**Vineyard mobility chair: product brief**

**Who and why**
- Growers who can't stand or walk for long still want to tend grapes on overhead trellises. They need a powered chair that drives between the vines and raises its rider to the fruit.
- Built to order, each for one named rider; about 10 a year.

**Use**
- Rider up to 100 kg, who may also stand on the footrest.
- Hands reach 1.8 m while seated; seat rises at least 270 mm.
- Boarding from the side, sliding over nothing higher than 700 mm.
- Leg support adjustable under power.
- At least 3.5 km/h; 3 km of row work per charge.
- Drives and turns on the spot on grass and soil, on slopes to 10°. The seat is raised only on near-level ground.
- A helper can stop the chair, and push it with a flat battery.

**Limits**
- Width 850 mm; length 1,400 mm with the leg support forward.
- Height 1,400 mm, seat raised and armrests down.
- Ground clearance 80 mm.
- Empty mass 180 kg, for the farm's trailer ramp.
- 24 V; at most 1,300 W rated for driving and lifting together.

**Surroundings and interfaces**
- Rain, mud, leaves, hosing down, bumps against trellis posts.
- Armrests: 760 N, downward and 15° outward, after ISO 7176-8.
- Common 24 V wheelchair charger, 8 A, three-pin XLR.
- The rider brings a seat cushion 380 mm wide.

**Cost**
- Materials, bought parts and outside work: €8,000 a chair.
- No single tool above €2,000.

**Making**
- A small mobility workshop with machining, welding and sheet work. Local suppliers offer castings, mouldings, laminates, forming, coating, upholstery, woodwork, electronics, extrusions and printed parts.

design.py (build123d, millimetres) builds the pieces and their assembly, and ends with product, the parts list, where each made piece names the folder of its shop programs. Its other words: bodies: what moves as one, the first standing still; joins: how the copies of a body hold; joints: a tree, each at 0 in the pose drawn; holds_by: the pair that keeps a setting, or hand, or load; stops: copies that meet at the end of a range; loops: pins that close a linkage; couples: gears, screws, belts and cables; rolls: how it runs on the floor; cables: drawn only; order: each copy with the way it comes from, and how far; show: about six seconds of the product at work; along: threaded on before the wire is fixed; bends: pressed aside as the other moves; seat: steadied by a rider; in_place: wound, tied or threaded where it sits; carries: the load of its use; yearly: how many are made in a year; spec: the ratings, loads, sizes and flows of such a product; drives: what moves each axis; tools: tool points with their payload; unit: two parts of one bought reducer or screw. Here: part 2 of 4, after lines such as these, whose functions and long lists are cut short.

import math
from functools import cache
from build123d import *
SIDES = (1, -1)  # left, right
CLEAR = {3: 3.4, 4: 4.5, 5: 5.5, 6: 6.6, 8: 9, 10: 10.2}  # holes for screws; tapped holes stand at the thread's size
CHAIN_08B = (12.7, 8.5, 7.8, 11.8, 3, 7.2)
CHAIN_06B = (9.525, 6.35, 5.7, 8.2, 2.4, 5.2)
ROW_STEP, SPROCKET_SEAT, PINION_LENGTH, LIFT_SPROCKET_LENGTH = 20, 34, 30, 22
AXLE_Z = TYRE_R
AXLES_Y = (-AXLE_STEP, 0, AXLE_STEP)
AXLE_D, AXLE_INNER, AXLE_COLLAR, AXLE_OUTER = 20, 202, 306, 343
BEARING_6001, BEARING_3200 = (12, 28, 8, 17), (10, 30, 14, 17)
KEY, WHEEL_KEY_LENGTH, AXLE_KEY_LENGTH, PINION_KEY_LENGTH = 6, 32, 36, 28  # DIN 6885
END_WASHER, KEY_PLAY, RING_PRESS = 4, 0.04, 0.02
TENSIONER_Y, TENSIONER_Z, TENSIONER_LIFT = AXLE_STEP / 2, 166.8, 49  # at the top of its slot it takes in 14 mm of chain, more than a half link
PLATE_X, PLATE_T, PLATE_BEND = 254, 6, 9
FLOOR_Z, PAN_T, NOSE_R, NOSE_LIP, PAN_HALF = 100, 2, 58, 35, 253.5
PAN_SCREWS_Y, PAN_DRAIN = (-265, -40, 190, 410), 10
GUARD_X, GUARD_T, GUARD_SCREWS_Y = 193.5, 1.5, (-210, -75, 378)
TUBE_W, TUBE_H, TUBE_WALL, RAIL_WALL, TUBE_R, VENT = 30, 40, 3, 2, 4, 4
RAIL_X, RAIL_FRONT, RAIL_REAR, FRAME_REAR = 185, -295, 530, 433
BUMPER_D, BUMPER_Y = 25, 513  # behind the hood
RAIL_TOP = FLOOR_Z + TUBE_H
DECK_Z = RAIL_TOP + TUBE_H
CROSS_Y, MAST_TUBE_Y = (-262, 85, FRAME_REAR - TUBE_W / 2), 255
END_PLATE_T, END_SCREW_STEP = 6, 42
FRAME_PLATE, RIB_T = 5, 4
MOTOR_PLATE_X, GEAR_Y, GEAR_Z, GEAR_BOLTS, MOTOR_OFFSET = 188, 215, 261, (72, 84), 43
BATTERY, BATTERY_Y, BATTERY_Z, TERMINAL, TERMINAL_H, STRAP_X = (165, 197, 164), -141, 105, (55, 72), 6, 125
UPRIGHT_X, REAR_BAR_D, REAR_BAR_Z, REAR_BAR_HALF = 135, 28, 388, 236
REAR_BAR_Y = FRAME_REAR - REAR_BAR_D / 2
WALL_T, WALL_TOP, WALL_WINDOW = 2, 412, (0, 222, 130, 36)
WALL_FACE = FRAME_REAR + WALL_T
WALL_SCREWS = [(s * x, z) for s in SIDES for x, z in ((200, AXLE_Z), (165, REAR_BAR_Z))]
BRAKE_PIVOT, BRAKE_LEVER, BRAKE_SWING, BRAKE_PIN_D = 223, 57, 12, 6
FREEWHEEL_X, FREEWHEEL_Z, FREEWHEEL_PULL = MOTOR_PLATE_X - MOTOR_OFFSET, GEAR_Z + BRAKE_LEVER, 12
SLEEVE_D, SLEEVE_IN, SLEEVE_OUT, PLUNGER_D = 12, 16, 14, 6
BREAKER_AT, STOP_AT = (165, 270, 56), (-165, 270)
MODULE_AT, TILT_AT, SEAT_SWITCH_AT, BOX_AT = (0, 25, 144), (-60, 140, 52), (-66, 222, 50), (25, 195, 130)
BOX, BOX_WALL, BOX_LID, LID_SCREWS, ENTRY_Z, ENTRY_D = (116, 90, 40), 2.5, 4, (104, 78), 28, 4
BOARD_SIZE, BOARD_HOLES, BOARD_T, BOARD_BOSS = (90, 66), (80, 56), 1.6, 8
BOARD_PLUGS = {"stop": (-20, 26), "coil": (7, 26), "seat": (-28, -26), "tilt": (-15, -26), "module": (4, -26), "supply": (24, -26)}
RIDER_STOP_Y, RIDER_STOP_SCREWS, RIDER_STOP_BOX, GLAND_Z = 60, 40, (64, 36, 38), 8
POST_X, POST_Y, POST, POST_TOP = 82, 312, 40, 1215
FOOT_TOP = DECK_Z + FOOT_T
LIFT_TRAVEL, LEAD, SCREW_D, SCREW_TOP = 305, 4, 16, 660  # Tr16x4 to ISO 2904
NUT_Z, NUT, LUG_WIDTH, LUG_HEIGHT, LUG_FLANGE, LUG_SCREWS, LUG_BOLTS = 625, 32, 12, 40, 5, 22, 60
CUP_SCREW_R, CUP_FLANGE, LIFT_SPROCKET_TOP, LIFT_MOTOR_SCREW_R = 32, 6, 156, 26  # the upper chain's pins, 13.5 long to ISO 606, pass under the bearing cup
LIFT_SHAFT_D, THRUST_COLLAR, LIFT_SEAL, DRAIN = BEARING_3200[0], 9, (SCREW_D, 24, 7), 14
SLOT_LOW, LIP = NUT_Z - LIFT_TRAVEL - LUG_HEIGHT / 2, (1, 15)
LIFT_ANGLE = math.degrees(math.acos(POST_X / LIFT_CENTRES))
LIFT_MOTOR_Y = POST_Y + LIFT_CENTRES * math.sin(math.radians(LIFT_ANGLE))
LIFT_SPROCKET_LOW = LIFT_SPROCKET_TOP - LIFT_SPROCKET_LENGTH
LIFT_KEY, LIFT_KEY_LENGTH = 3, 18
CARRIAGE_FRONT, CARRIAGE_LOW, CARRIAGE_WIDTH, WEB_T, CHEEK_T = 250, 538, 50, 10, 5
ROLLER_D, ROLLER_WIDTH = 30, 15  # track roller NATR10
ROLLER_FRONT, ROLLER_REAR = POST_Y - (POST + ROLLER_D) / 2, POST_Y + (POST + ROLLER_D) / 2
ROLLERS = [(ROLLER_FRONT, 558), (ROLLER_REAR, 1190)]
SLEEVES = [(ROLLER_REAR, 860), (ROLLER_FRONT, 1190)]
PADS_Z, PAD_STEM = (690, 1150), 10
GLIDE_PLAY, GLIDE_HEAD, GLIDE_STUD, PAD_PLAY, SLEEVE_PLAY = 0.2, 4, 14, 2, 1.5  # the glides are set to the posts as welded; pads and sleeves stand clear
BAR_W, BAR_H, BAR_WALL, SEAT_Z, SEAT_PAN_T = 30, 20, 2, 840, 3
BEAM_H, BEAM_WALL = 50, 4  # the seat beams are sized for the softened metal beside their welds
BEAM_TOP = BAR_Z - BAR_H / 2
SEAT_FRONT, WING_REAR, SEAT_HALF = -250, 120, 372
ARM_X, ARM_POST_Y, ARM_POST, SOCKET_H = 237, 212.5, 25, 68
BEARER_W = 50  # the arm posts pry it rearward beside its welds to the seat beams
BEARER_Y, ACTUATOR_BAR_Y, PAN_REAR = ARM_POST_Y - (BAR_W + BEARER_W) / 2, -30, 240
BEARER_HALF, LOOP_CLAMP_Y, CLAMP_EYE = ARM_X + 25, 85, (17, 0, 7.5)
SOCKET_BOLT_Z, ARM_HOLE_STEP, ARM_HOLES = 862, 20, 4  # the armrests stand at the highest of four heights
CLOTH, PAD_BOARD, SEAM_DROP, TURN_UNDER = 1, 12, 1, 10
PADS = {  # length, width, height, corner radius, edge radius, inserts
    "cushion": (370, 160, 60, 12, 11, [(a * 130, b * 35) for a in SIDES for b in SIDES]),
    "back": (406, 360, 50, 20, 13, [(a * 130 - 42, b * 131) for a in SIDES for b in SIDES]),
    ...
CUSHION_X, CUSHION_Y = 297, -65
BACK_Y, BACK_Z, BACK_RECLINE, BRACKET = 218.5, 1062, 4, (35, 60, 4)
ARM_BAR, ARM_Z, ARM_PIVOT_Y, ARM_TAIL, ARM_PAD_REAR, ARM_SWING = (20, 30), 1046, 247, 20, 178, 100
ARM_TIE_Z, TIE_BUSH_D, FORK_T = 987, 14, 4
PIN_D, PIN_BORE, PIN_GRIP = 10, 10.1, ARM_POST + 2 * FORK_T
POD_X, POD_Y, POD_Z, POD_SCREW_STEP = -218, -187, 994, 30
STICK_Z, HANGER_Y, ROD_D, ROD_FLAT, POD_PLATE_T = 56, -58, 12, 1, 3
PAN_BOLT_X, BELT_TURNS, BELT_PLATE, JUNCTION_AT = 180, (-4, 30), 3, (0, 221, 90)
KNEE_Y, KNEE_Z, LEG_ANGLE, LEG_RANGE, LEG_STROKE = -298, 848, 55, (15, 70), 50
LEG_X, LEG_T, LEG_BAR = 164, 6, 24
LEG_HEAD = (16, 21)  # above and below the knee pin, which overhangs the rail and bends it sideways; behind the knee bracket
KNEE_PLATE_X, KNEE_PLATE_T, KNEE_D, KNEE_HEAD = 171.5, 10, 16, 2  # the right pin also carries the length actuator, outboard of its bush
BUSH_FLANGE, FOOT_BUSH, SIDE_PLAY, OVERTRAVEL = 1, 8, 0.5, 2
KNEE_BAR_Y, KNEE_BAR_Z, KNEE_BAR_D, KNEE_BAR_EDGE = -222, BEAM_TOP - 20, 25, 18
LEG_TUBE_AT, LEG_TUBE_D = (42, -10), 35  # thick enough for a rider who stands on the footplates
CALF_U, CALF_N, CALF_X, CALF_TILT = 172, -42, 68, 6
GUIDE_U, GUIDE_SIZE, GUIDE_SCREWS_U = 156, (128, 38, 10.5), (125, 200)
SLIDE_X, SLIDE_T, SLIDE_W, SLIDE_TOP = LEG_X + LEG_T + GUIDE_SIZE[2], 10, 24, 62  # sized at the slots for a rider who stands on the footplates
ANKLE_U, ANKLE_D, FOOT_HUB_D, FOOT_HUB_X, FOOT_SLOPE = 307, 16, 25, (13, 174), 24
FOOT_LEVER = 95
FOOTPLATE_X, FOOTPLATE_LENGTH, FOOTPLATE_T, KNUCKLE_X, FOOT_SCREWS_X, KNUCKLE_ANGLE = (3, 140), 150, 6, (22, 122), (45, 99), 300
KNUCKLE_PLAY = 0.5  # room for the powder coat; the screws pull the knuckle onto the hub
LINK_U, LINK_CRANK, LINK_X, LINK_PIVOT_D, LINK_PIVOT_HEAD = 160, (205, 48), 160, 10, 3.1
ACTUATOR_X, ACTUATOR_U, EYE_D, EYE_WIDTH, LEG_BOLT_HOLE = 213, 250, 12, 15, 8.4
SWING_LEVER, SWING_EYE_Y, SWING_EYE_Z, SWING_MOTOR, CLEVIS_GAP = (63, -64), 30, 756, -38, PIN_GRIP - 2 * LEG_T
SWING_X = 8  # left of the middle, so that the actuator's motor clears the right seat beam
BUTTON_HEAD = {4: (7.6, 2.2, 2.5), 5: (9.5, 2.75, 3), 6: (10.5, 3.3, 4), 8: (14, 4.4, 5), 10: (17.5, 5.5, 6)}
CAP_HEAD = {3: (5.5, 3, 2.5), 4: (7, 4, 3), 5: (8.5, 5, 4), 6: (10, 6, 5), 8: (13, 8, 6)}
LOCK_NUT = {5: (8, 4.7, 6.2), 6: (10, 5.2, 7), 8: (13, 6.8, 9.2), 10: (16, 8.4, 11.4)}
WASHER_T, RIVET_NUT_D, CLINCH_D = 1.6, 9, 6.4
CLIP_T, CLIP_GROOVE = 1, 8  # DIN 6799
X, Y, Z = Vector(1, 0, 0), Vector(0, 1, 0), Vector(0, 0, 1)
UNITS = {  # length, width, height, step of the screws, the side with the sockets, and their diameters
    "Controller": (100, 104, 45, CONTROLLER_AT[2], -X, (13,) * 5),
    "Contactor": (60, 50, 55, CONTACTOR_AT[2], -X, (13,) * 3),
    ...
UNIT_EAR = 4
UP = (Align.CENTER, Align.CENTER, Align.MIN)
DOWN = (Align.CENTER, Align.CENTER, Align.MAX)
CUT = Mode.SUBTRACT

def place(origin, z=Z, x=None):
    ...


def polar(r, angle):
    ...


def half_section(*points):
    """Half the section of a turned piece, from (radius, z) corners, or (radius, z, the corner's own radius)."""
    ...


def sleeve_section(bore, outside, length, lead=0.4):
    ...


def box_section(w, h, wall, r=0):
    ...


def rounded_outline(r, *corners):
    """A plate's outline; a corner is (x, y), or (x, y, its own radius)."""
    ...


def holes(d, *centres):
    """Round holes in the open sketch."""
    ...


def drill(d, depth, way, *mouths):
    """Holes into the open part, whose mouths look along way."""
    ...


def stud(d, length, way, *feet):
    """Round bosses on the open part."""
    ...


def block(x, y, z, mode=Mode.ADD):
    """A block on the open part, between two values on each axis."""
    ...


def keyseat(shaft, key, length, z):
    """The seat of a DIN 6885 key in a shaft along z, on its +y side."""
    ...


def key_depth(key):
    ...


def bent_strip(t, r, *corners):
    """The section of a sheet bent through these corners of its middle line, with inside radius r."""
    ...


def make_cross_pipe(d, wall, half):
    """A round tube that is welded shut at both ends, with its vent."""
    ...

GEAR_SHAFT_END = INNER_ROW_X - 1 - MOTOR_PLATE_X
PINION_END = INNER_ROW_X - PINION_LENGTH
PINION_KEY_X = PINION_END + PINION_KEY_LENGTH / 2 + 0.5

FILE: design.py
@cache
def make_gearmotor_shaft():
    with BuildPart() as part:
        stud(28, PINION_END - MOTOR_PLATE_X + 39.9, Z, (0, 0, -39.9))
        Cylinder(AXLE_D / 2, GEAR_SHAFT_END, align=UP)
        extrude(keyseat(AXLE_D, KEY, PINION_KEY_LENGTH, PINION_KEY_X - MOTOR_PLATE_X), KEY, mode=CUT)
        drill(8, 20, Z, (0, 0, GEAR_SHAFT_END))
    return part.part


@cache
def make_brake_lever():
    """The brake's release yoke, about its pivots; the brake's own springs return it."""
    r = MOTOR_OFFSET - 1
    with BuildPart() as part:
        with BuildSketch(Plane.YZ):
            Circle(r)
            with Locations((BRAKE_LEVER / 2 + 5, 0)):
                Rectangle(BRAKE_LEVER, 10)
            Circle(r - 3, mode=CUT)
            with Locations((-6, 0)):
                Rectangle(r, 2 * r, align=(Align.MAX, Align.CENTER), mode=CUT)
        extrude(amount=6, both=True)
        drill(BRAKE_PIN_D + 0.1, 2 * r, Z, (0, 0, r))
        drill(2.5, 12, X, (6, BRAKE_LEVER, 0))
    return part.part


@cache
def make_freewheel_sleeve():
    bore, r = PLUNGER_D / 2 + 0.05, SLEEVE_D / 2
    with BuildPart() as part:
        revolve(half_section((bore, -SLEEVE_IN), (r, -SLEEVE_IN), (r, 0), (9, 0), (9, 4), (r, 4), (r, SLEEVE_OUT), (bore, SLEEVE_OUT)), Axis.Z)
    return part.part


PLUNGER_END = SLEEVE_IN + FREEWHEEL_PULL + 3


@cache
def make_freewheel_handle():
    r, collar = PLUNGER_D / 2, -SLEEVE_IN - FREEWHEEL_PULL
    with BuildPart() as part:
        revolve(half_section((0, -PLUNGER_END), (4.5, -PLUNGER_END), (4.5, collar), (r, collar), (r, SLEEVE_OUT), (6, SLEEVE_OUT), (6, SLEEVE_OUT + 16), (0, SLEEVE_OUT + 16)), Axis.Z)
        with BuildSketch(Plane.XY.offset(SLEEVE_OUT + 16)):
            SlotOverall(50, 14)
        extrude(amount=10)
        fillet(part.faces().sort_by(Axis.Z)[-1].edges(), 3)
    return part.part


# ---------------------------------------------------------------- lift
@cache
def make_lead_screw():
    """Its end is turned below the thread's root of 11.5."""
    with BuildPart() as part:
        stud(SCREW_D, SCREW_TOP - DECK_Z - THRUST_COLLAR, Z, (0, 0, THRUST_COLLAR))
        stud(LIFT_SHAFT_D, DECK_Z + THRUST_COLLAR - LIFT_SPROCKET_LOW - 1, -Z, (0, 0, THRUST_COLLAR))
        extrude(keyseat(LIFT_SHAFT_D, LIFT_KEY, LIFT_KEY_LENGTH, LIFT_KEY_Z - DECK_Z), LIFT_KEY, mode=CUT)
        drill(4, 14, -Z, (0, 0, LIFT_SPROCKET_LOW + 1 - DECK_Z))
    return part.part


@cache
def make_thrust_collar():
    """Between the screw's shoulder and the bearing; the seal runs on it."""
    with BuildPart() as part:
        revolve(sleeve_section(LIFT_SHAFT_D + 0.03, SCREW_D, THRUST_COLLAR), Axis.Z)
    return part.part


@cache
def make_lift_seal():
    with BuildPart() as part:
        revolve(sleeve_section(*LIFT_SEAL), Axis.Z)
    return part.part


@cache
def make_slot_lip():
    """Two of these close a post's slot below the carriage, and the nut lug parts them."""
    with BuildPart() as part:
        Box(*LIP, LIFT_TRAVEL - 1, align=UP)
    return part.part


LIFT_KEY_Z = LIFT_SPROCKET_TOP - LIFT_SPROCKET_LENGTH / 2 + 0.5


@cache
def make_lead_nut():
    with BuildPart() as part:
        with BuildSketch():
            RectangleRounded(NUT, NUT, 3)
            holes(SCREW_D + 0.1, (0, 0))
        extrude(amount=LUG_HEIGHT / 2 + 2, both=True)
        drill(6, 7.5, -X, *[(-NUT / 2, 0, k * LUG_SCREWS / 2) for k in SIDES])
    return part.part


@cache
def make_bearing_cup():
    _, outside, width, _ = BEARING_3200
    seat = (outside - RING_PRESS) / 2
    with BuildPart() as part:
        revolve(half_section((seat + 0.5, 0), (39, 0), (39, -CUP_FLANGE), (20, -CUP_FLANGE), (20, -width - 3), (19, -width - 4), (12, -width - 4), (12, -width), (seat, -width), (seat, -0.5)), Axis.Z)
        drill(CLEAR[6], CUP_FLANGE, Z, *[(k * CUP_SCREW_R, 0, 0) for k in SIDES])
    return part.part


@cache
def make_lift_spacer():
    with BuildPart() as part:
        revolve(sleeve_section(LIFT_SHAFT_D + 0.2, 16, DECK_Z - BEARING_3200[2] - LIFT_SPROCKET_TOP), Axis.Z)
    return part.part


@cache
def make_lift_washer():
    with BuildPart() as part:
        revolve(sleeve_section(CLEAR[4], 19, END_WASHER), Axis.Z)
    return part.part


@cache
def make_lift_motor():
    with BuildPart() as part:
        revolve(half_section((0, 205), (26, 205), (28, 203), (28, 170), (31, 170), (31, 62), (32, 62), (32, 0), (16, 0), (16, -4), (9.05, -4), (9.05, 30), (0, 30)), Axis.Z)
        stud(14, 12, -Y, (0, -27, 120))  # socket
        with BuildSketch(Plane.XY.offset(205)):
            RegularPolygon(3, 6, major_radius=False)  # for a hand crank, which also lifts the brake
        extrude(amount=-10, mode=CUT)
        drill(5, 12, -Z, *[(*polar(LIFT_MOTOR_SCREW_R, 45 + 90 * k), 0) for k in range(4)])
    return part.part


@cache
def make_lift_motor_shaft():
    with BuildPart() as part:
        stud(18, FOOT_TOP - LIFT_SPROCKET_TOP + 29.9, -Z, (0, 0, 29.9))
        Cylinder(LIFT_SHAFT_D / 2, FOOT_TOP - LIFT_SPROCKET_LOW - 1, align=DOWN)
        extrude(keyseat(LIFT_SHAFT_D, LIFT_KEY, LIFT_KEY_LENGTH, LIFT_KEY_Z - FOOT_TOP), LIFT_KEY, mode=CUT)
        drill(4, 14, -Z, (0, 0, LIFT_SPROCKET_LOW + 1 - FOOT_TOP))
    return part.part


@cache
def make_carriage_web():
    with BuildPart() as part:
        with BuildSketch():
            Rectangle(CARRIAGE_WIDTH, POST_TOP - CARRIAGE_LOW, align=(Align.CENTER, Align.MIN))
            holes(8, *[(0, ARM_TIE_Z - CARRIAGE_LOW - k * ARM_HOLE_STEP) for k in range(ARM_HOLES)])
        extrude(amount=WEB_T / 2, both=True)
    return part.part


def cheek_blank():
    """In y and z from the middle axle and the floor."""
    front, rear, ear, beam = CARRIAGE_FRONT + WEB_T / 2, POST_Y + POST / 2, ROLLER_REAR + 17, BEAM_TOP - BEAM_H
    step, low, high = ROLLER_FRONT + 18, SLEEVES[0][1], ROLLERS[1][1]
    corners = [(front, CARRIAGE_LOW), (step, CARRIAGE_LOW), (step, 580), (rear, 580), (rear, low - 45), (ear, low - 15, 12), (ear, low + 15, 12), (rear, low + 45),
               (rear, high - 60), (ear, high - 18, 12), (ear, POST_TOP, 12), (front, POST_TOP), (front, BEAM_TOP - 7, 8), (130, BEAM_TOP - 7), (130, beam + 7), (215, beam + 7, 30), (front, beam - 40, 30)]
    with BuildSketch() as blank:
        add(rounded_outline(3, *corners))
        holes(CLEAR[10], *ROLLERS, *SLEEVES)
    return blank.sketch


@cache
def make_outer_cheek():
    with BuildPart() as part:
        with BuildSketch():
            add(cheek_blank())
            holes(8, *[(POST_Y, z) for z in PADS_Z])
        extrude(amount=CHEEK_T / 2, both=True)
    return part.part


@cache
def make_inner_cheek():
    with BuildPart() as part:
        with BuildSketch():
            add(cheek_blank())
            with Locations((POST_Y, NUT_Z)):
                SlotOverall(LUG_HEIGHT + 0.3, LUG_WIDTH + 0.3, rotation=90, mode=CUT)
            holes(5, *[(POST_Y, NUT_Z + k * LUG_BOLTS / 2) for k in SIDES])
            holes(PAD_STEM, *[(POST_Y, z) for z in PADS_Z])
        extrude(amount=CHEEK_T / 2, both=True)
    return part.part


@cache
def make_carriage_tie():
    with BuildPart() as part:
        with BuildSketch():
            RectangleRounded(2 * POST_X + 20, 70, 5)
            SlotOverall(70, 24, mode=CUT)
        extrude(amount=CHEEK_T)
    return part.part


LUG_REACH = CARRIAGE_WIDTH / 2 + CHEEK_T - NUT / 2


@cache
def make_nut_lug():
    with BuildPart() as part:
        with BuildSketch():
            RectangleRounded(LUG_BOLTS + 16, 24, 4)
        extrude(amount=-LUG_FLANGE)
        with BuildSketch():
            SlotOverall(LUG_HEIGHT, LUG_WIDTH)
        extrude(amount=LUG_REACH)
        for d, step in ((6, LUG_SCREWS), (5, LUG_BOLTS)):
            drill(CLEAR[d], LUG_REACH + LUG_FLANGE, Z, *[(k * step / 2, 0, LUG_REACH) for k in SIDES])
    return part.part


@cache
def make_roller_race():
    half = ROLLER_WIDTH / 2
    with BuildPart() as part:
        revolve(half_section((5, -half), (11.5, -half), (11.5, 1 - half), (8, 1 - half), (8, half - 1), (11.5, half - 1), (11.5, half), (5, half)), Axis.Z)
    return part.part


@cache
def make_roller():
    half = ROLLER_WIDTH / 2 - 1.05
    with BuildPart() as part:
        revolve(half_section((8.03, -half), (ROLLER_D / 2, -half), (ROLLER_D / 2, half), (8.03, half)), Axis.Z)
    return part.part


@cache
def make_roller_spacer():
    with BuildPart() as part:
        revolve(sleeve_section(CLEAR[10], 18, (CARRIAGE_WIDTH - ROLLER_WIDTH) / 2), Axis.Z)
    return part.part


@cache
def make_guide_sleeve():
    with BuildPart() as part:
        revolve(sleeve_section(CLEAR[10], ROLLER_D - 2 * SLEEVE_PLAY, CARRIAGE_WIDTH, 1), Axis.Z)
    return part.part


CHEEK_GAP = (CARRIAGE_WIDTH - POST) / 2
PAD_HEIGHT = CHEEK_GAP - PAD_PLAY


@cache
def make_slide_pad():
    stem = PAD_STEM / 2 + 0.045
    with BuildPart() as part:
        revolve(half_section((0, -CHEEK_T), (stem - 0.5, -CHEEK_T), (stem, 0.5 - CHEEK_T), (stem, 0), (12, 0), (12, PAD_HEIGHT - 1), (11, PAD_HEIGHT), (0, PAD_HEIGHT)), Axis.Z)
    return part.part


@cache
def make_glide():
    """An adjusting screw with an acetal face; the origin lies on the cheek's inside."""
    face = CHEEK_GAP - GLIDE_PLAY
    neck, end = face - GLIDE_HEAD, face - GLIDE_HEAD - GLIDE_STUD
    with BuildPart() as part:
        revolve(half_section((0, end), (4, end), (4, neck), (10, neck), (10, face - 1), (9, face), (0, face)), Axis.Z)
        with BuildSketch(Plane.XY.offset(end)):
            RegularPolygon(2, 6, major_radius=False)
        extrude(amount=4, mode=CUT)
    return part.part


@cache
def make_tube_cap(w, h, wall, height):
    """A ribbed plug for the end of a box tube."""
    with BuildPart() as part:
        with BuildSketch():
            RectangleRounded(w, h, 3)
        extrude(amount=height)
        fillet(part.faces().sort_by(Axis.Z)[-1].edges(), height / 2)
        with BuildSketch():
            RectangleRounded(w - 2 * wall, h - 2 * wall, 1.5)
        extrude(amount=-12)
    return part.part


@cache
def make_round_plug(stem, depth, head, height):
    with BuildPart() as part:
        Cylinder(head / 2, height, align=UP)
        fillet(part.faces().sort_by(Axis.Z)[-1].edges(), height * 0.6)
        Cylinder(stem / 2, depth, align=DOWN)
    return part.part


# ---------------------------------------------------------------- seat
@cache
def make_seat_beam():
    with BuildPart() as part:
        extrude(box_section(CARRIAGE_WIDTH, BEAM_H, BEAM_WALL), CARRIAGE_FRONT - SEAT_FRONT)
        drill(RIVET_NUT_D, BEAM_WALL, -Y, (0, -BEAM_H / 2, CARRIAGE_FRONT - LOOP_CLAMP_Y))  # on the left for the cable's clamp, on the right a vent
        drill(KNEE_BAR_D, CARRIAGE_WIDTH, X, (CARRIAGE_WIDTH / 2, KNEE_BAR_Z - BEAM_TOP + BEAM_H / 2, CARRIAGE_FRONT - KNEE_BAR_Y))
    return part.part


WING_BARS_Y = (SEAT_FRONT + BAR_W / 2, WING_REAR - BAR_W / 2)
PAN_BOLTS = [(s * PAN_BOLT_X, y) for y in (*WING_BARS_Y, BEARER_Y) for s in SIDES]  # the middle two also anchor the lap belt


@cache
def make_wing_bar(half=SEAT_HALF, width=BAR_W):
    with BuildPart() as part:
        extrude(box_section(width, BAR_H, TUBE_WALL), half, both=True)
        drill(RIVET_NUT_D, TUBE_WALL, Y, *[(0, BAR_H / 2, s * PAN_BOLT_X) for s in SIDES])
    return part.part


@cache
def make_seat_bar(length):
    with BuildPart() as part:
        extrude(box_section(BAR_W, BAR_H, TUBE_WALL), length / 2, both=True)
        drill(VENT, TUBE_WALL, -Y, (0, -BAR_H / 2, length / 2 - 50))
    return part.part


def make_wing_edge():
    return make_seat_bar(WING_REAR - SEAT_FRONT - 2 * BAR_W)


def make_arm_bearer():
    return make_wing_bar(BEARER_HALF, BEARER_W)


def make_actuator_bar():
    return make_seat_bar(2 * (SEAT_HALF - BAR_W))


@cache
def make_arm_socket():
    """Welded behind the bearer and open below, so that the post can go down through it."""
    with BuildPart() as part:
        extrude(box_section(BAR_W, BAR_W, BAR_WALL), SOCKET_H)
        drill(CLEAR[6], BAR_W, X, (BAR_W / 2, 0, SOCKET_BOLT_Z - BEAM_TOP))
    return part.part


@cache
def make_seat_pan():
    half = [(SEAT_HALF, SEAT_FRONT), (SEAT_HALF, WING_REAR), (205, WING_REAR), (205, PAN_REAR)]
    with BuildPart() as part:
        with BuildSketch():
            add(rounded_outline(6, *half, *[(-x, y) for x, y in half[::-1]]))
            holes(CLEAR[6], *[(s * CUSHION_X + b, CUSHION_Y + a) for s in SIDES for a, b in PADS["cushion"][5]], *PAN_BOLTS)
            holes(CLEAR[5], *[(s * JUNCTION_AT[2] / 2, JUNCTION_AT[1]) for s in SIDES])
            with Locations(*[(s * (CUSHION_X - 6), CUSHION_Y) for s in SIDES]):
                RectangleRounded(100, 220, 20, mode=CUT)  # under the cushions
        extrude(amount=-SEAT_PAN_T)
    return part.part


@cache
def make_back_bracket():
    w, h, t = BRACKET
    with BuildPart() as part:
        extrude(rounded_outline(0, (0, 0), (w, 0), (w, t), (t, t), (t, h), (0, h)), 20, both=True)
        drill(CLEAR[6], t, -Y, (PADS["back"][5][0][1] - POST_X - CARRIAGE_WIDTH / 2 - CHEEK_T, 0, 0))
    return part.part


def pad_body(kind, inset, low):
    """A pad's outside, or the room so far inside it, from the height low upward."""
    length, width, height, corner, edge, _ = PADS[kind]
    with BuildPart() as body:
        with BuildSketch(Plane.XY.offset(low)):
            RectangleRounded(length - 2 * inset, width - 2 * inset, corner - inset)
        extrude(amount=height - inset - low)
        fillet(body.faces().sort_by(Axis.Z)[-1].edges(), edge - inset)
    return body.part


@cache
def make_pad_board(kind):
    length, width, _, corner, _, inserts = PADS[kind]
    with BuildPart() as part:
        with BuildSketch(Plane.XY.offset(CLOTH)):
            RectangleRounded(length - 2 * CLOTH, width - 2 * CLOTH, corner - CLOTH)
            holes(8.5, *inserts)
        extrude(amount=PAD_BOARD)
    return part.part


@cache
def make_pad_foam(kind):
    with BuildPart() as part:
        add(pad_body(kind, CLOTH, CLOTH + PAD_BOARD))
    return part.part


def seam_height(kind):
    return PADS[kind][2] - PADS[kind][4] - SEAM_DROP


@cache
def make_pad_cover(kind):
    """The top panel, stretched over the foam down to its seam."""
    with BuildPart() as part:
        add(pad_body(kind, 0, seam_height(kind)))
        add(pad_body(kind, CLOTH, 0), mode=CUT)
    return part.part


@cache
def make_pad_band(kind):
    """The boxing: a strip that is sewn round the top panel, notched at the corners, and turned under the board."""
    length, width, _, corner, _, _ = PADS[kind]
    hem = bent_strip(CLOTH, CLOTH, (-CLOTH / 2, 3 * CLOTH), (-CLOTH / 2, CLOTH / 2), (-TURN_UNDER, CLOTH / 2))
    with BuildPart() as part:
        extrude(Plane.XY.offset(2 * CLOTH) * box_section(length, width, CLOTH, corner), seam_height(kind) - 2 * CLOTH)
        for out, depth, side in ((X, length, width), (-X, length, width), (Y, width, length), (-Y, width, length)):
            extrude(Plane(out * depth / 2, x_dir=out, z_dir=out.cross(Z)) * hem, side / 2 - corner - CLOTH, both=True)
        block((0, length), (-0.1, 0.1), (0, seam_height(kind)), CUT)  # the seam where its ends meet
    return part.part


@cache
def make_wood_insert():
    """Its flange is as thick as the cloth under the board."""
    with BuildPart() as part:
        revolve(half_section((3, 0), (6.5, 0), (6.5, CLOTH), (5, CLOTH), (5, PAD_BOARD - 0.6), (4.4, PAD_BOARD), (3, PAD_BOARD)), Axis.Z)
    return part.part


@cache
def make_rivet_nut():
    with BuildPart() as part:
        revolve(sleeve_section(6, RIVET_NUT_D, 13, 0.2), Axis.Z)
    return part.part


@cache
def make_belt(length, rise, buckle):
    """Half a lap belt, lying folded on the seat pan: anchor plate, webbing with its adjuster, and buckle or tongue."""
    fold, back = length - 40, 35
    with BuildPart() as part:
        extrude(Plane.XZ * bent_strip(2, 7, (15, 1), (fold, 1), (fold, rise / 2), (back, rise / 2), (back, rise), (fold, rise), (length - 15, 4), (length, 4)), 25, both=True)
        block((-12, 18), (-26, 26), (0, BELT_PLATE))
        block((back + 30, back + 52), (-29, 29), (rise - 3, rise + 3))
        block((length - 3, length + 45), (-28, 28), (0, buckle))
        drill(CLEAR[6], BELT_PLATE, Z, (0, 0, BELT_PLATE))
    return part.part


# ---------------------------------------------------------------- armrests and joystick
ARM_POST_LOW, ARM_POST_TOP = SEAT_Z - 10, ARM_Z - ARM_BAR[1] / 2


@cache
def make_arm_post():
    with BuildPart() as part:
        extrude(box_section(ARM_POST, ARM_POST, TUBE_WALL, TUBE_R), ARM_POST_TOP - ARM_POST_LOW)
        with BuildSketch(Plane.YZ.offset(-ARM_POST / 2)):
            with Locations(*[(0, SOCKET_BOLT_Z - ARM_POST_LOW + k * ARM_HOLE_STEP) for k in range(ARM_HOLES)]):
                SlotOverall(10, CLEAR[6])  # the bolt only sets the height; the socket's lower edge takes the push
        extrude(amount=ARM_POST, mode=CUT)
    return part.part


@cache
def make_arm_tie():
    with BuildPart() as part:
        extrude(box_section(ARM_POST, ARM_POST, TUBE_WALL, TUBE_R), ARM_X + ARM_POST / 2, both=True)
        drill(TIE_BUSH_D, ARM_POST, X, *[(ARM_POST / 2, 0, s * POST_X) for s in SIDES])
    return part.part


@cache
def make_tie_bush():
    """Welded through the tie and dressed flush, so that its screw clamps solid steel."""
    with BuildPart() as part:
        Cylinder(TIE_BUSH_D / 2, ARM_POST, align=DOWN)
        drill(CLEAR[8], ARM_POST, Z, (0, 0, 0))
    return part.part


@cache
def make_arm_fork():
    with BuildPart() as part:
        with BuildSketch():
            add(rounded_outline(5, (-44, -34), (-19, -34), (31, -12), (31, 42), (0, 42), (-44, -8)))
            holes(PIN_BORE, (0, 0))
        extrude(amount=FORK_T / 2, both=True)
    return part.part


@cache
def make_arm_stop():
    with BuildPart() as part:
        Box(18, ARM_POST, FORK_T, align=UP)
    return part.part


def arm_length(kind):
    return ARM_PIVOT_Y - ARM_PAD_REAR + PADS[kind][0] - 8


@cache
def make_arm_bar(kind):
    """Along z from the pivot forward."""
    with BuildPart() as part:
        extrude(Plane.XY.offset(-ARM_TAIL) * box_section(*ARM_BAR, TUBE_WALL, TUBE_R), arm_length(kind) + ARM_TAIL)
        drill(14, ARM_BAR[0], X, (ARM_BAR[0] / 2, 0, 0))
        for d, k in ((CLEAR[6], 1), (12, -1)):  # the pad's screws pass the lower wall and bear on the upper one
            drill(d, TUBE_WALL, Y * k, *[(0, k * ARM_BAR[1] / 2, ARM_PIVOT_Y - ARM_PAD_REAR + PADS[kind][0] / 2 + a) for a, _ in PADS[kind][5]])
        if kind == "short arm":
            drill(CLEAR[5], ARM_BAR[0], X, *[(ARM_BAR[0] / 2, 0, ARM_PIVOT_Y - RIDER_STOP_Y + k * RIDER_STOP_SCREWS / 2) for k in SIDES])  # for the rider's stop button
    return part.part


ARM_BUSH_FLANGE = (ARM_POST - ARM_BAR[0]) / 2 - 0.3


@cache
def make_arm_bush():
    with BuildPart() as part:
        revolve(half_section((PIN_D / 2 + 0.05, -9), (6.5, -9), (7.025, -8.4), (7.025, 0), (10, 0), (10, ARM_BUSH_FLANGE), (PIN_D / 2 + 0.05, ARM_BUSH_FLANGE)), Axis.Z)
    return part.part


@cache
def make_clevis_pin():
    r, groove = PIN_D / 2, -PIN_GRIP - 0.2
    with BuildPart() as part:
        revolve(half_section((0, 3), (7.4, 3), (8, 2.4), (8, 0), (r, 0), (r, groove), (CLIP_GROOVE / 2, groove), (CLIP_GROOVE / 2, groove - 1.1), (r, groove - 1.1), (r, groove - 3.4), (r - 0.6, groove - 4), (0, groove - 4)), Axis.Z)
    return part.part


@cache
def make_clip():
    with BuildPart() as part:
        with BuildSketch():
            Circle(8)
            Circle(CLIP_GROOVE / 2, mode=CUT)
            Polygon((0, -3.3), (8, -4.4), (8, 4.4), (0, 3.3), align=None, mode=CUT)
        extrude(amount=CLIP_T)
    return part.part


@cache
def make_rod(length, flat):
    """With a flat for the clamp's screw, so far down from its top end."""
    with BuildPart() as part:
        Cylinder(ROD_D / 2, length, align=UP)
        block((ROD_D / 2 - ROD_FLAT, ROD_D), (-ROD_D, ROD_D), (length - flat, length), CUT)
    return part.part


def make_pod_hanger():
    return make_rod(68, 50)


def make_pod_stem():
    return make_rod(170, 110)


CLAMP_STEP, CLAMP_END, CLAMP = POD_X + ARM_X, 16, 22


@cache
def make_pod_clamp():
    with BuildPart() as part:
        block((-CLAMP_END, CLAMP_STEP + CLAMP_END), (-CLAMP / 2, CLAMP / 2), (-CLAMP / 2, CLAMP / 2))
        drill(ROD_D + 0.2, CLAMP, Z, (0, 0, CLAMP / 2))
        drill(ROD_D + 0.2, CLAMP, Y, (CLAMP_STEP, CLAMP / 2, 0))
        drill(8, CLAMP_END, -X, (-CLAMP_END, 0, 0))
        drill(8, CLAMP_END, X, (CLAMP_STEP + CLAMP_END, 0, 0))
    return part.part


@cache
def make_pod_plate():
    with BuildPart() as part:
        with BuildSketch():
            RectangleRounded(POD_SCREW_STEP + 18, 44, 6)
            holes(CLEAR[5], *[(k * POD_SCREW_STEP / 2, 0) for k in SIDES])
        extrude(amount=-POD_PLATE_T)
    return part.part

@cache
def make_pod():
    """The origin lies on its underside, under the stick."""
    with BuildPart() as part:
        with BuildSketch(Plane.YZ):
            add(rounded_outline(10, (40, 0), (40, STICK_Z), (-40, STICK_Z, 30), (-122, 74, 4), (-122, 50), (-72, 30, 30), (-48, 0)))
        extrude(amount=40, both=True)
        extrude(rounded_outline(26, (-39, 38, 34), (-33, -120), (33, -120), (39, 38, 34)), 80, dir=Z, mode=Mode.INTERSECT)
        with Locations(Pos(0, -40, STICK_Z) * Rot(-12.4, 0, 0)):
            with Locations((0, -18, -2)):
                Cylinder(13, 11, align=UP)  # speed knob
            with Locations((12, -44, -2), (-12, -44, -2)):
                Cylinder(8, 4, align=UP)  # power and horn buttons
            with Locations((0, -63, -2)):
                Box(34, 6, 3, align=UP)  # charge lights
        stud(52, 4, Z, (0, 0, STICK_Z))
        with Locations((0, 0, STICK_Z)):
            Sphere(19.1, mode=CUT)
        drill(22, 6, (0, -1, -0.8), (0, -60.2, 14.8))  # XLR charging socket
        drill(5, 10, -Z, *[(k * POD_SCREW_STEP / 2, 0, 0) for k in SIDES])
    return part.part


@cache
def make_stick():
    with BuildPart() as part:
        Sphere(19)
        revolve(half_section((0, 10), (13, 12), (15, 18), (10, 22), (12, 26), (6, 31), (5, 38), (9, 42), (9.5, 50), (7, 61), (4, 64), (0, 64)), Axis.Z)
    return part.part


# ---------------------------------------------------------------- leg rest
@cache
def make_knee_bracket():
    bar, low, high = SEAT_FRONT - KNEE_Y, BEAM_TOP - KNEE_Z, SEAT_Z - SEAT_PAN_T - 2 - KNEE_Z
    tail, foot = KNEE_BAR_Y - KNEE_Y + KNEE_BAR_EDGE, KNEE_BAR_Z - KNEE_Z - KNEE_BAR_EDGE
    with BuildPart() as part:
        with BuildSketch():
            add(rounded_outline(0, (-16, 16, 15), (-16, -16, 15), (16, -20, 6), (20, low - 14, 8), (tail - 34, foot, 8), (tail, foot, 12), (tail, low), (bar, low), (bar, high), (24, 16, 10)))
            holes(KNEE_D + 2, (0, 0))
        extrude(amount=KNEE_PLATE_T / 2, both=True)
    return part.part


def make_knee_bar():
    """Through both seat beams, from one knee bracket to the other."""
    return make_cross_pipe(KNEE_BAR_D, TUBE_WALL, KNEE_PLATE_X)


@cache
def make_flanged_bush(bore, length):
    r = bore / 2
    with BuildPart() as part:
        revolve(half_section((r + 0.03, -length), (r + 0.7, -length), (r + 1, 0.5 - length), (r + 1, 0), (r + 4, 0), (r + 4, BUSH_FLANGE), (r + 0.03, BUSH_FLANGE)), Axis.Z)
    return part.part


KNEE_GRIP = KNEE_PLATE_X + KNEE_PLATE_T + SIDE_PLAY - LEG_X - LEG_T
EYE_FACE = ACTUATOR_X - EYE_WIDTH / 2


def pivot_section(*steps):
    """A sleeve round an M8 bolt that is tightened to 15 N m, from (diameter, length) steps."""
    points, z = [(CLEAR[8] / 2 - 0.3, 0)], 0
    for d, length in steps:
        points += [(d / 2, z), (d / 2, z + length)]
        z += length
    return half_section(*points, (points[0][0], z))


@cache
def make_knee_sleeve():
    with BuildPart() as part:
        revolve(pivot_section((KNEE_D, KNEE_GRIP), (20, KNEE_HEAD)), Axis.Z)
    return part.part


@cache
def make_knee_post():
    with BuildPart() as part:
        revolve(pivot_section((KNEE_D, KNEE_GRIP), (20, EYE_FACE - LEG_X - LEG_T - KNEE_GRIP), (EYE_D, EYE_WIDTH + SIDE_PLAY)), Axis.Z)
    return part.part


@cache
def make_slide_post():
    with BuildPart() as part:
        revolve(pivot_section((20, EYE_FACE - SLIDE_X - SLIDE_T / 2), (EYE_D, EYE_WIDTH + SIDE_PLAY)), Axis.Z)
    return part.part


@cache
def make_leg_rail():
    half, (u, n), (above, below) = LEG_BAR / 2, LEG_TUBE_AT, LEG_HEAD
    with BuildPart() as part:
        with BuildSketch():
            add(rounded_outline(8, (-above, above, 15), (-above, -below, 15), (u - 16, n - 22), (u + 16, n - 22), (CALF_U - 30, -22), (CALF_U - 22, CALF_N - 12),
                                (CALF_U + 22, CALF_N - 12), (CALF_U + 30, -half), (224, -half), (224, half), (GUIDE_U - GUIDE_SIZE[0] / 2, half, 0), (u, above, 0)))
            holes(LEG_BOLT_HOLE, (0, 0))
            holes(5, (LINK_U, 0))
            holes(6, *[(u, 0) for u in GUIDE_SCREWS_U])
        extrude(amount=LEG_T / 2, both=True)
    return part.part


def make_leg_tube():
    return make_cross_pipe(LEG_TUBE_D, TUBE_WALL, LEG_X)


@cache
def make_calf_bar():
    with BuildPart() as part:
        with BuildSketch():
            Rectangle(2 * LEG_X, 32)
            holes(CLEAR[6], *[(s * CALF_X + b, 0) for s in SIDES for _, b in PADS["calf"][5]])
        extrude(amount=-LEG_T)
    return part.part


@cache
def make_swing_lever():
    with BuildPart() as part:
        with BuildSketch():
            with Locations(LEG_TUBE_AT):
                Circle(LEG_TUBE_D / 2 + 7)
            SlotCenterPoint(tuple((a + b) / 2 for a, b in zip(LEG_TUBE_AT, SWING_LEVER)), SWING_LEVER, 26)
            holes(LEG_TUBE_D + 0.3, LEG_TUBE_AT)
            holes(PIN_BORE, SWING_LEVER)
        extrude(amount=LEG_T / 2, both=True)
    return part.part


@cache
def make_swing_lug():
    """It hangs under two bars of the seat, which share the actuator's moment."""
    top, front, rear = BEAM_TOP - SWING_EYE_Z, ACTUATOR_BAR_Y - BAR_W / 2 - SWING_EYE_Y, WING_REAR - SWING_EYE_Y
    with BuildPart() as part:
        with BuildSketch():
            add(rounded_outline(0, (front, top), (front, top - 14), (-14, 30, 6), (-14, -14, 13), (12, -14, 13), (rear, top - 14), (rear, top)))
            holes(PIN_BORE, (0, 0))
        extrude(amount=LEG_T / 2, both=True)
    return part.part


@cache
def make_guide_half():
    """Two of these, groove to groove, guide a slide."""
    length, width, thickness = GUIDE_SIZE
    with BuildPart() as part:
        with BuildSketch():
            RectangleRounded(length, width, 3)
            holes(CLEAR[6], *[(u - GUIDE_U, 0) for u in GUIDE_SCREWS_U])
        extrude(amount=-thickness)
        Box(length, SLIDE_W + SIDE_PLAY, (SLIDE_T + SIDE_PLAY) / 2, align=DOWN, mode=CUT)
    return part.part


@cache
def make_leg_slide():
    with BuildPart() as part:
        with BuildSketch():
            SlotCenterPoint(((SLIDE_TOP + SLIDE_W / 2 + ANKLE_U) / 2, 0), (ANKLE_U, 0), SLIDE_W)
            with Locations((ANKLE_U, 0)):
                Circle(15)
            with Locations(*[(u - LEG_STROKE / 2, 0) for u in GUIDE_SCREWS_U]):
                SlotOverall(LEG_STROKE + 6 + 2 * OVERTRAVEL, 7, mode=CUT)  # the guide's screws stop it just past the actuator's limit switches
            with Locations((ACTUATOR_U - 23, 0), (ACTUATOR_U + 26, 0)):
                SlotOverall(18, 7, mode=CUT)
            holes(LEG_BOLT_HOLE, (ACTUATOR_U, 0))
            holes(ANKLE_D + 2, (ANKLE_U, 0))
        extrude(amount=SLIDE_T / 2, both=True)
    return part.part


SLIDE_IN, ANKLE_HALF = SLIDE_X - SLIDE_T / 2, SLIDE_X + SLIDE_T / 2 + SIDE_PLAY


@cache
def make_foot_axle():
    """Both footplates turn with it, so that the two links keep the left slide in step with the driven right one."""
    with BuildPart() as part:
        Cylinder(ANKLE_D / 2, 2 * ANKLE_HALF)
        for s in SIDES:
            drill(8, 22, Z * s, (0, 0, s * ANKLE_HALF))
            drill(6, ANKLE_D, X, *[(ANKLE_D / 2, 0, s * x) for x in FOOT_SCREWS_X])
    return part.part


@cache
def make_foot_collar():
    with BuildPart() as part:
        revolve(sleeve_section(ANKLE_D + 0.2, FOOT_HUB_D + 3, 2 * FOOT_HUB_X[0] - SIDE_PLAY, 0.8), Axis.Z)
    return part.part


@cache
def make_foot_hub():
    """Along z; the footplate's screws come from +x."""
    with BuildPart() as part:
        with BuildSketch(Plane.XY.offset(FOOT_HUB_X[0])):
            Circle(FOOT_HUB_D / 2)
            Circle(ANKLE_D / 2 + 0.05, mode=CUT)
        extrude(amount=FOOT_HUB_X[1] - FOOT_HUB_X[0])
        drill(CLEAR[6], 7, X, *[(FOOT_HUB_D / 2, 0, x) for x in FOOT_SCREWS_X])
    return part.part


@cache
def make_foot_lever():
    with BuildPart() as part:
        with BuildSketch():
            Circle(19)
            SlotCenterPoint((0, FOOT_LEVER / 2), (0, FOOT_LEVER), 20)
            holes(FOOT_HUB_D + 0.3, (0, 0))
            holes(5, (0, FOOT_LEVER))
        extrude(amount=LEG_T / 2, both=True)
    return part.part


@cache
def make_left_footplate():
    """The toes point to -x; its knuckle curls round the hub, along z."""
    r, (inner, outer), neck = (FOOT_HUB_D + KNUCKLE_PLAY) / 2, FOOTPLATE_X, -20
    with BuildPart() as part:
        with BuildSketch(Plane.XZ.offset(r)):
            add(rounded_outline(5, (0, KNUCKLE_X[0], 0), (0, KNUCKLE_X[1], 0), (neck, KNUCKLE_X[1]), (neck, outer), (-FOOTPLATE_LENGTH, outer, 10), (-FOOTPLATE_LENGTH, inner, 22), (neck, inner), (neck, KNUCKLE_X[0])))
        extrude(amount=FOOTPLATE_T, dir=-Y)
        with BuildSketch(Plane.YZ):
            with Locations((-r - FOOTPLATE_T, KNUCKLE_X[0])):
                Rectangle(FOOTPLATE_T, KNUCKLE_X[1] - KNUCKLE_X[0], align=Align.MIN)
        revolve(axis=Axis.Z, revolution_arc=KNUCKLE_ANGLE)
        drill(CLEAR[6], FOOTPLATE_T + 1, X, *[(r + FOOTPLATE_T, 0, x) for x in FOOT_SCREWS_X])
    return part.part


@cache
def make_right_footplate():
    with BuildPart() as part:
        add(make_left_footplate())
        mirror(about=Plane.XY, mode=Mode.REPLACE)
    return part.part


@cache
def make_foot_link():
    top, foot = (LINK_U, 0), (ANKLE_U, FOOT_LEVER)
    with BuildPart() as part:
        with BuildSketch():
            with BuildLine():
                path = FilletPolyline(top, LINK_CRANK, foot, radius=25)
                offset(path, 11)
            make_face()
            holes(LINK_PIVOT_D + 0.1, top, foot)
        extrude(amount=LEG_T / 2, both=True)
    return part.part


LINK_PIVOT_LENGTH = LEG_X - LINK_X + LEG_T / 2 + 0.4


@cache
def make_link_pivot():
    top = LINK_PIVOT_LENGTH + LINK_PIVOT_HEAD
    with BuildPart() as part:
        revolve(half_section((2.6, 0), (LINK_PIVOT_D / 2, 0), (LINK_PIVOT_D / 2, LINK_PIVOT_LENGTH), (8, LINK_PIVOT_LENGTH), (8, top), (2.6, top)), Axis.Z)
    return part.part


@cache
def make_link_washer():
    with BuildPart() as part:
        with BuildSketch():
            Circle(9)
            holes(LINK_PIVOT_D + 0.3, (0, 0))
        extrude(amount=LEG_X - LINK_X - LEG_T / 2)
    return part.part


@cache
def make_actuator_case(length, eye, eye_width, motor):
    """Along x from its rear eye; motor: (y, z, diameter, length) of the motor beside the tube."""
    y, z, d, motor_length = motor
    with BuildPart() as part:
        with BuildSketch(Plane.YZ.offset(18)):
            SlotCenterPoint((y / 2, z / 2), (y, z), d)
        extrude(amount=24)
        stud(32, length - 42, X, (42, 0, 0))
        stud(d - 2, motor_length, X, (42, y, z))
        fillet(part.edges().filter_by(GeomType.CIRCLE).filter_by(lambda e: e.arc_center.X > 100), 2)
        stud(34, 5, X, (125, 0, 0))  # band for the lead
        with BuildSketch():
            SlotCenterPoint((10, 0), (20, 0), 22)
            holes(eye + 0.1, (0, 0))
        extrude(amount=eye_width / 2, both=True)
        drill(20.1, length - 45, X, (length, 0, 0))
    return part.part


@cache
def make_actuator_rod(length, eye, eye_width):
    """Along x from its eye."""
    with BuildPart() as part:
        stud(20, length - 11, X, (11, 0, 0))
        with BuildSketch():
            SlotCenterPoint((3, 0), (6, 0), 22)
            holes(eye + 0.1, (0, 0))
        extrude(amount=eye_width / 2, both=True)
    return part.part


# ---------------------------------------------------------------- electrics and fasteners
@cache
def make_battery():
    with BuildPart() as part:
        with BuildSketch():
            RectangleRounded(*BATTERY[:2], 5)
        extrude(amount=BATTERY[2])
        stud(18, TERMINAL_H, Z, *[(TERMINAL[0], k * TERMINAL[1], BATTERY[2]) for k in SIDES])
        drill(6, 14, Z, *[(TERMINAL[0], k * TERMINAL[1], BATTERY[2] + TERMINAL_H) for k in SIDES])
    return part.part


FUSE_TAB, FUSE_HALF, FUSE_OUTLETS = 2, 17, {"standby": 28, "main": 52}


@cache
def make_fuse_box():
    """Its tab lies on the plus pole."""
    with BuildPart() as part:
        block((-9, 16), (-9, 9), (0, FUSE_TAB))
        block((16, 66), (-FUSE_HALF, FUSE_HALF), (-TERMINAL_H, 18))
        drill(CLEAR[6], FUSE_TAB, -Z, (0, 0, 0))
        drill(10, 3, Y, *[(x, FUSE_HALF, 8) for x in FUSE_OUTLETS.values()])
    return part.part


@cache
def make_loop_clamp():
    with BuildPart() as part:
        block((-7, CLAMP_EYE[0]), (-7.5, 7.5), (0, 2))
        with Locations(place(CLAMP_EYE, Y)):
            Cylinder(CLAMP_EYE[2], 15)
            Cylinder(6.1, 15, mode=CUT)
        drill(CLEAR[6], 2, -Z, (0, 0, 0))
    return part.part


CLIP_EYE = (0, 0, 5)


@cache
def make_lead_clip():
    with BuildPart() as part:
        Box(16, 12, 2, align=UP)
        with Locations(place(CLIP_EYE, Y)):
            Cylinder(4.6, 12)
            Cylinder(3, 12, mode=CUT)
    return part.part


def socket_mouths(name):
    length, width, height, _, side, sizes = UNITS[name]
    depth, along, span = (length, Y, width) if side.X else (width, X, length)
    gap = (span - sum(sizes)) / (len(sizes) + 1)
    return [side * depth / 2 + along * (gap * (k + 1) + sum(sizes[:k]) + d / 2 - span / 2) + Z * height * 0.6 for k, d in enumerate(sizes)]


def ears(step):
    with BuildSketch() as sketch:
        SlotCenterToCenter(step, 13)
        holes(CLEAR[5], *[(k * step / 2, 0) for k in SIDES])
    return sketch.sketch


@cache
def make_unit(name):
    """A sealed electrical unit with keyed sockets, and two screw ears along x."""
    length, width, height, step, side, sizes = UNITS[name]
    with BuildPart() as part:
        with BuildSketch():
            RectangleRounded(length, width, 4)
        extrude(amount=height)
        chamfer(part.faces().sort_by(Axis.Z)[-1].edges(), 2)
        extrude(ears(step), UNIT_EAR)
        for mouth, d in zip(socket_mouths(name), sizes):
            with BuildSketch(Plane(mouth, x_dir=Z, z_dir=side)):
                Circle(d / 2)
                with Locations((0.5 - d / 2, 0)):
                    Rectangle(3, 2, mode=CUT)
            extrude(amount=-3, mode=CUT)
    return part.part


@cache
def make_breaker():
    with BuildPart() as part:
        with BuildSketch():
            RectangleRounded(BREAKER_AT[2] + 16, 44, 6)
        extrude(amount=-34)
        Cylinder(7.5, 10, align=UP)  # reset button
        stud(10, 8, -Z, (18, 0, -34), (-18, 0, -34))  # terminals
        drill(5, 10, Z, *[(k * BREAKER_AT[2] / 2, 0, 0) for k in SIDES])
    return part.part


def mushroom(z):
    """The corners of a stop button's head, above a face at this height."""
    return [(r, z + up) for r, up in ((15, 0), (15, 8), (11, 8), (11, 16), (20, 16), (20, 23), (13, 28), (0, 29))]


@cache
def make_stop_button():
    with BuildPart() as part:
        revolve(half_section((0, -42), (10, -42), (10, -18), (11, -18), (11, 0), *mushroom(0)), Axis.Z)
    return part.part


@cache
def make_rider_stop():
    """A stop button in its own case, on the right armrest; the pod's lead comes in at one end and goes on from the other."""
    length, width, height = RIDER_STOP_BOX
    with BuildPart() as part:
        with Locations((0, 4)):
            Box(length, width, height, align=UP)
        fillet(part.edges().filter_by(Axis.Z), 4)
        revolve(Pos(0, 4) * half_section((0, height), *mushroom(height)), Axis((0, 4, 0), Z))
        stud(11, length + 16, X, (-length / 2 - 8, 0, GLAND_Z))
        drill(5, 12, -Z, *[(k * RIDER_STOP_SCREWS / 2, 0, 0) for k in SIDES])
    return part.part


@cache
def make_thin_nut(d, flats, height):
    with BuildPart() as part:
        with BuildSketch():
            RegularPolygon(flats / 2, 6, major_radius=False)
            holes(d, (0, 0))
        extrude(amount=height)
    return part.part


@cache
def make_window_trim():
    with BuildPart() as part:
        with BuildSketch():
            SlotOverall(*WALL_WINDOW[2:])
            SlotOverall(WALL_WINDOW[2] - 4, WALL_WINDOW[3] - 4, mode=CUT)
        extrude(amount=WALL_T / 2 + 1.5, both=True)
    return part.part


@cache
def make_interlock_board():
    with BuildPart() as part:
        with BuildSketch():
            Rectangle(*BOARD_SIZE)
            with GridLocations(*BOARD_HOLES, 2, 2):
                Circle(1.6, mode=CUT)
        extrude(amount=BOARD_T)
    return part.part


def corners_of(size, z):
    return [(a * size[0] / 2, b * size[1] / 2, z) for a in SIDES for b in SIDES]


def box_entry(name):
    """Where the lead to one of the board's plugs passes the box's nearest wall, and the way out."""
    x, y = BOARD_PLUGS[name]
    way = Y * math.copysign(1, y)
    return Vector(x, 0, ENTRY_Z) + way * BOX[1] / 2, way


@cache
def make_board_box():
    with BuildPart() as part:
        extrude(box_section(*BOX[:2], BOX_WALL, 6), BOX[2])
        with BuildSketch():
            RectangleRounded(*BOX[:2], 6)
        extrude(amount=BOX_WALL)
        extrude(ears(BOX_AT[2]), UNIT_EAR)
        stud(9, BOX[2], Z, *corners_of(LID_SCREWS, 0))
        stud(7, BOARD_BOSS, Z, *corners_of(BOARD_HOLES, 0))
        drill(3, 10, Z, *corners_of(LID_SCREWS, BOX[2]))
        drill(3, 6.5, Z, *corners_of(BOARD_HOLES, BOARD_BOSS))
        for mouth, way in map(box_entry, BOARD_PLUGS):
            drill(ENTRY_D, BOX_WALL, way, mouth)  # its membrane grips the lead
    return part.part


@cache
def make_box_lid():
    with BuildPart() as part:
        with BuildSketch():
            RectangleRounded(*BOX[:2], 6)
            holes(CLEAR[3], *corners_of(LID_SCREWS, 0))
        extrude(amount=BOX_LID)
    return part.part


@cache
def make_clinch_nut():
    with BuildPart() as part:
        revolve(half_section((2.5, -0.9), (CLINCH_D / 2, -0.9), (CLINCH_D / 2, 0), (4.35, 0), (4.35, 2), (2.5, 2)), Axis.Z)
    return part.part


@cache
def make_screw(standard, d, length):
    with BuildPart() as part:
        Cylinder(d / 2, length, align=DOWN)
        if standard == "ISO4017":
            with BuildSketch():
                RegularPolygon(LOCK_NUT[d][0] / 2, 6, major_radius=False)
            extrude(amount=0.66 * d)
            return part.part
        if standard == "ISO7380":
            head, height, key = BUTTON_HEAD[d]
            with BuildSketch(Plane.XZ):
                with BuildLine():
                    Polyline((0.2 * head + 0.3, height), (0, height), (0, 0), (head / 2, 0), (head / 2, 0.15 * height))
                    RadiusArc((head / 2, 0.15 * height), (0.2 * head + 0.3, height), -0.6 * head)
                make_face()
            revolve(axis=Axis.Z)
        elif standard == "ISO4762":
            head, height, key = CAP_HEAD[d]
            Cylinder(head / 2, height, align=UP)
        else:
            height, key = 0, d / 2
        with BuildSketch(Plane.XY.offset(height)):
            RegularPolygon(key / 2, 6, major_radius=False)
        extrude(amount=-0.4 * d, mode=CUT)
    return part.part


@cache
def make_lock_nut(d):
    flats, body, height = LOCK_NUT[d]
    with BuildPart() as part:
        with BuildSketch():
            RegularPolygon(flats / 2, 6, major_radius=False)
        extrude(amount=body)
        Cylinder(0.46 * flats, height, align=UP)
        drill(d, height, -Z, (0, 0, 0))
    return part.part


@cache
def make_washer():
    with BuildPart() as part:
        revolve(sleeve_section(8.4, 16, WASHER_T, 0.1), Axis.Z)
    return part.part


# ---------------------------------------------------------------- where each copy stands
def across(x, y=0, z=0):
    """For a piece drawn in y and z."""
    return place((x, y, z), X, Y)


def facing(y, x=0, z=0):
    """For a piece drawn in x and z, whose own z points forward."""
    return place((x, y, z), -Y, X)


def on_axles(x, which=(0, 1, 2), way=1):
    return [place((s * x, AXLES_Y[k], AXLE_Z), X * s * way, Y * s) for s in SIDES for k in which]


def on_gears(x):
    return [place((s * x, GEAR_Y, GEAR_Z), X * s, Y * s) for s in SIDES]


def on_tensioners(rear, front):
    """So far inside the side plates, in the rear and the front slot of each."""
    return [place((s * (PLATE_X - depth), k * TENSIONER_Y, TENSIONER_Z), -X * s, -Y * s) for s in SIDES for k, depth in zip(SIDES, (rear, front))]


def on_lift_shafts(z):
    """The left screw, the right screw and the motor's shaft."""
    return [*[Pos(s * POST_X, POST_Y, z) * Rot(0, 0, -s * LIFT_ANGLE) for s in SIDES], Pos(0, LIFT_MOTOR_Y, z)]


def key_in(shaft, key):
    return place((0, shaft / 2 - key_depth(key), 0), Y, Z)


def leg(x, u=0, n=0):
    return Vector(x, KNEE_Y, KNEE_Z) + LEG_U * u + LEG_N * n


def on_leg(x, u=0, n=0):
    """For a piece drawn in u and n."""
    return place(leg(x, u, n), -X, LEG_U)


def on_pads(kind):
    return [pad * Pos(a, b) for pad in PAD_PLACES[kind] for a, b in PADS[kind][5]]


FLIP = Rot(0, 180, 0)
LEG_U, LEG_N = Vector(0, *polar(1, 270 - LEG_ANGLE)), Vector(0, *polar(1, 180 - LEG_ANGLE))
CALF_ALONG, CALF_OUT = Vector(0, *polar(1, 270 - LEG_ANGLE - CALF_TILT)), Vector(0, *polar(1, 180 - LEG_ANGLE - CALF_TILT))
BACK_UP, BACK_OUT = Vector(0, *polar(1, 90 - BACK_RECLINE)), Vector(0, *polar(1, 180 - BACK_RECLINE))
BACK = Vector(0, BACK_Y, BACK_Z)
FOOT = place(leg(0, ANKLE_U), X, (0, *polar(1, -FOOT_SLOPE)))
SWING_EYE, SWING_PIN = Vector(SWING_X, SWING_EYE_Y, SWING_EYE_Z), leg(SWING_X, *SWING_LEVER)
SWING_WAY = (SWING_PIN - SWING_EYE).normalized()
CHEEK_IN, CHEEK_OUT = POST_X - CARRIAGE_WIDTH / 2 - CHEEK_T, POST_X + CARRIAGE_WIDTH / 2 + CHEEK_T
LINK_ENDS = ((LINK_U, 0), (ANKLE_U, FOOT_LEVER))
TOOTH, LIFT_TOOTH = CHAIN_08B[5] / 2, CHAIN_06B[5] / 2
NOSE = across(0, AXLES_Y[0], FLOOR_Z + NOSE_R)
PAD_PLACES = {
    "cushion": [place((s * CUSHION_X, CUSHION_Y, SEAT_Z), Z, Y) for s in SIDES],
    "back": [place(BACK, BACK_OUT, BACK_UP)],
    **{kind: [place((s * ARM_X, ARM_PAD_REAR - PADS[kind][0] / 2, ARM_Z + ARM_BAR[1] / 2), Z, Y)] for s, kind in zip(SIDES, ("long arm", "short arm"))},
    "calf": [place(leg(s * CALF_X, CALF_U, CALF_N), CALF_OUT, CALF_ALONG) for s in SIDES],
}
POLES = {(s, k): Vector(s * (BATTERY[0] / 2 - TERMINAL[0]), BATTERY_Y + k * TERMINAL[1], BATTERY_Z + BATTERY[2] + TERMINAL_H) for s in SIDES for k in SIDES}
LOOP_CLAMP = place((POST_X, LOOP_CLAMP_Y, BEAM_TOP - BEAM_H), -Z, (*polar(1, 220), 0))
FREEWHEELS = [place((s * FREEWHEEL_X, WALL_FACE, FREEWHEEL_Z), Y, X) for s in SIDES]
SEAT_NUTS = len(PAN_BOLTS) + 1
RIVET_NUTS = [  # the tube that holds each, and its face
    *[(("Wing bar-1", "Wing bar-2", "Arm bearer-1")[k // 2], Pos(x, y, SEAT_Z - SEAT_PAN_T)) for k, (x, y) in enumerate(PAN_BOLTS)],
    ("Seat beam-1", LOOP_CLAMP),
    *[(f"Rail-{i + 1}", Pos(s * RAIL_X, y, FLOOR_Z) * FLIP) for i, s in enumerate(SIDES) for y in PAN_SCREWS_Y],
    *[(f"Rail-{i + 1}", Pos(s * RAIL_X, y, RAIL_TOP)) for i, s in enumerate(SIDES) for y in GUARD_SCREWS_Y],
    *[("Rear cross tube-1" if z == AXLE_Z else "Rear bar-1", place((x, FRAME_REAR, z), Y)) for x, z in WALL_SCREWS],
]
PINS = [*[place((s * (ARM_X - PIN_GRIP / 2), ARM_PIVOT_Y, ARM_Z), -X * s) for s in SIDES], *[place(p - X * PIN_GRIP / 2, -X) for p in (SWING_EYE, SWING_PIN)]]

AT = {
    "Rail": [facing(RAIL_REAR, s * RAIL_X, FLOOR_Z + TUBE_H / 2) for s in SIDES],
    "Rear bumper": [across(0, BUMPER_Y, FLOOR_Z + TUBE_H / 2)],
    "Cross tube": [across(0, y, AXLE_Z) for y in CROSS_Y[:2]],
    "Rear cross tube": [across(0, CROSS_Y[2], AXLE_Z)],
    "Mast tube": [across(0, MAST_TUBE_Y, AXLE_Z)],
    "End plate": [across(s * (PLATE_X - END_PLATE_T / 2), y, AXLE_Z) for s in SIDES for y in CROSS_Y],
    "Nose rib": [across(s * (RAIL_X - (TUBE_W + RIB_T) / 2), AXLES_Y[0], FLOOR_Z + NOSE_R) for s in SIDES],
    "Motor plate": [across(s * (MOTOR_PLATE_X + FRAME_PLATE / 2), GEAR_Y, GEAR_Z) for s in SIDES],
    "Battery tray": [across(0, BATTERY_Y, BATTERY_Z)],
    "Electrics tray": [Pos(0, 0, DECK_Z)],
    "Mast foot": [Pos(0, 0, DECK_Z)],
    "Post": [place((s * POST_X, POST_Y, FOOT_TOP), Z, X * s) for s in SIDES],
    "Post gusset": [across(s * POST_X, POST_Y + POST / 2, FOOT_TOP) for s in SIDES],
    "Rear upright": [across(s * UPRIGHT_X, REAR_BAR_Y, REAR_BAR_Z) for s in SIDES],
    "Rear bar": [across(0, REAR_BAR_Y, REAR_BAR_Z)],
    "Rear bar cap": [place((s * REAR_BAR_HALF, REAR_BAR_Y, REAR_BAR_Z), X * s) for s in SIDES],
    "Post cap": [Pos(s * POST_X, POST_Y, POST_TOP) for s in SIDES],
    "Left side plate": [Pos(PLATE_X, 0, 0)],
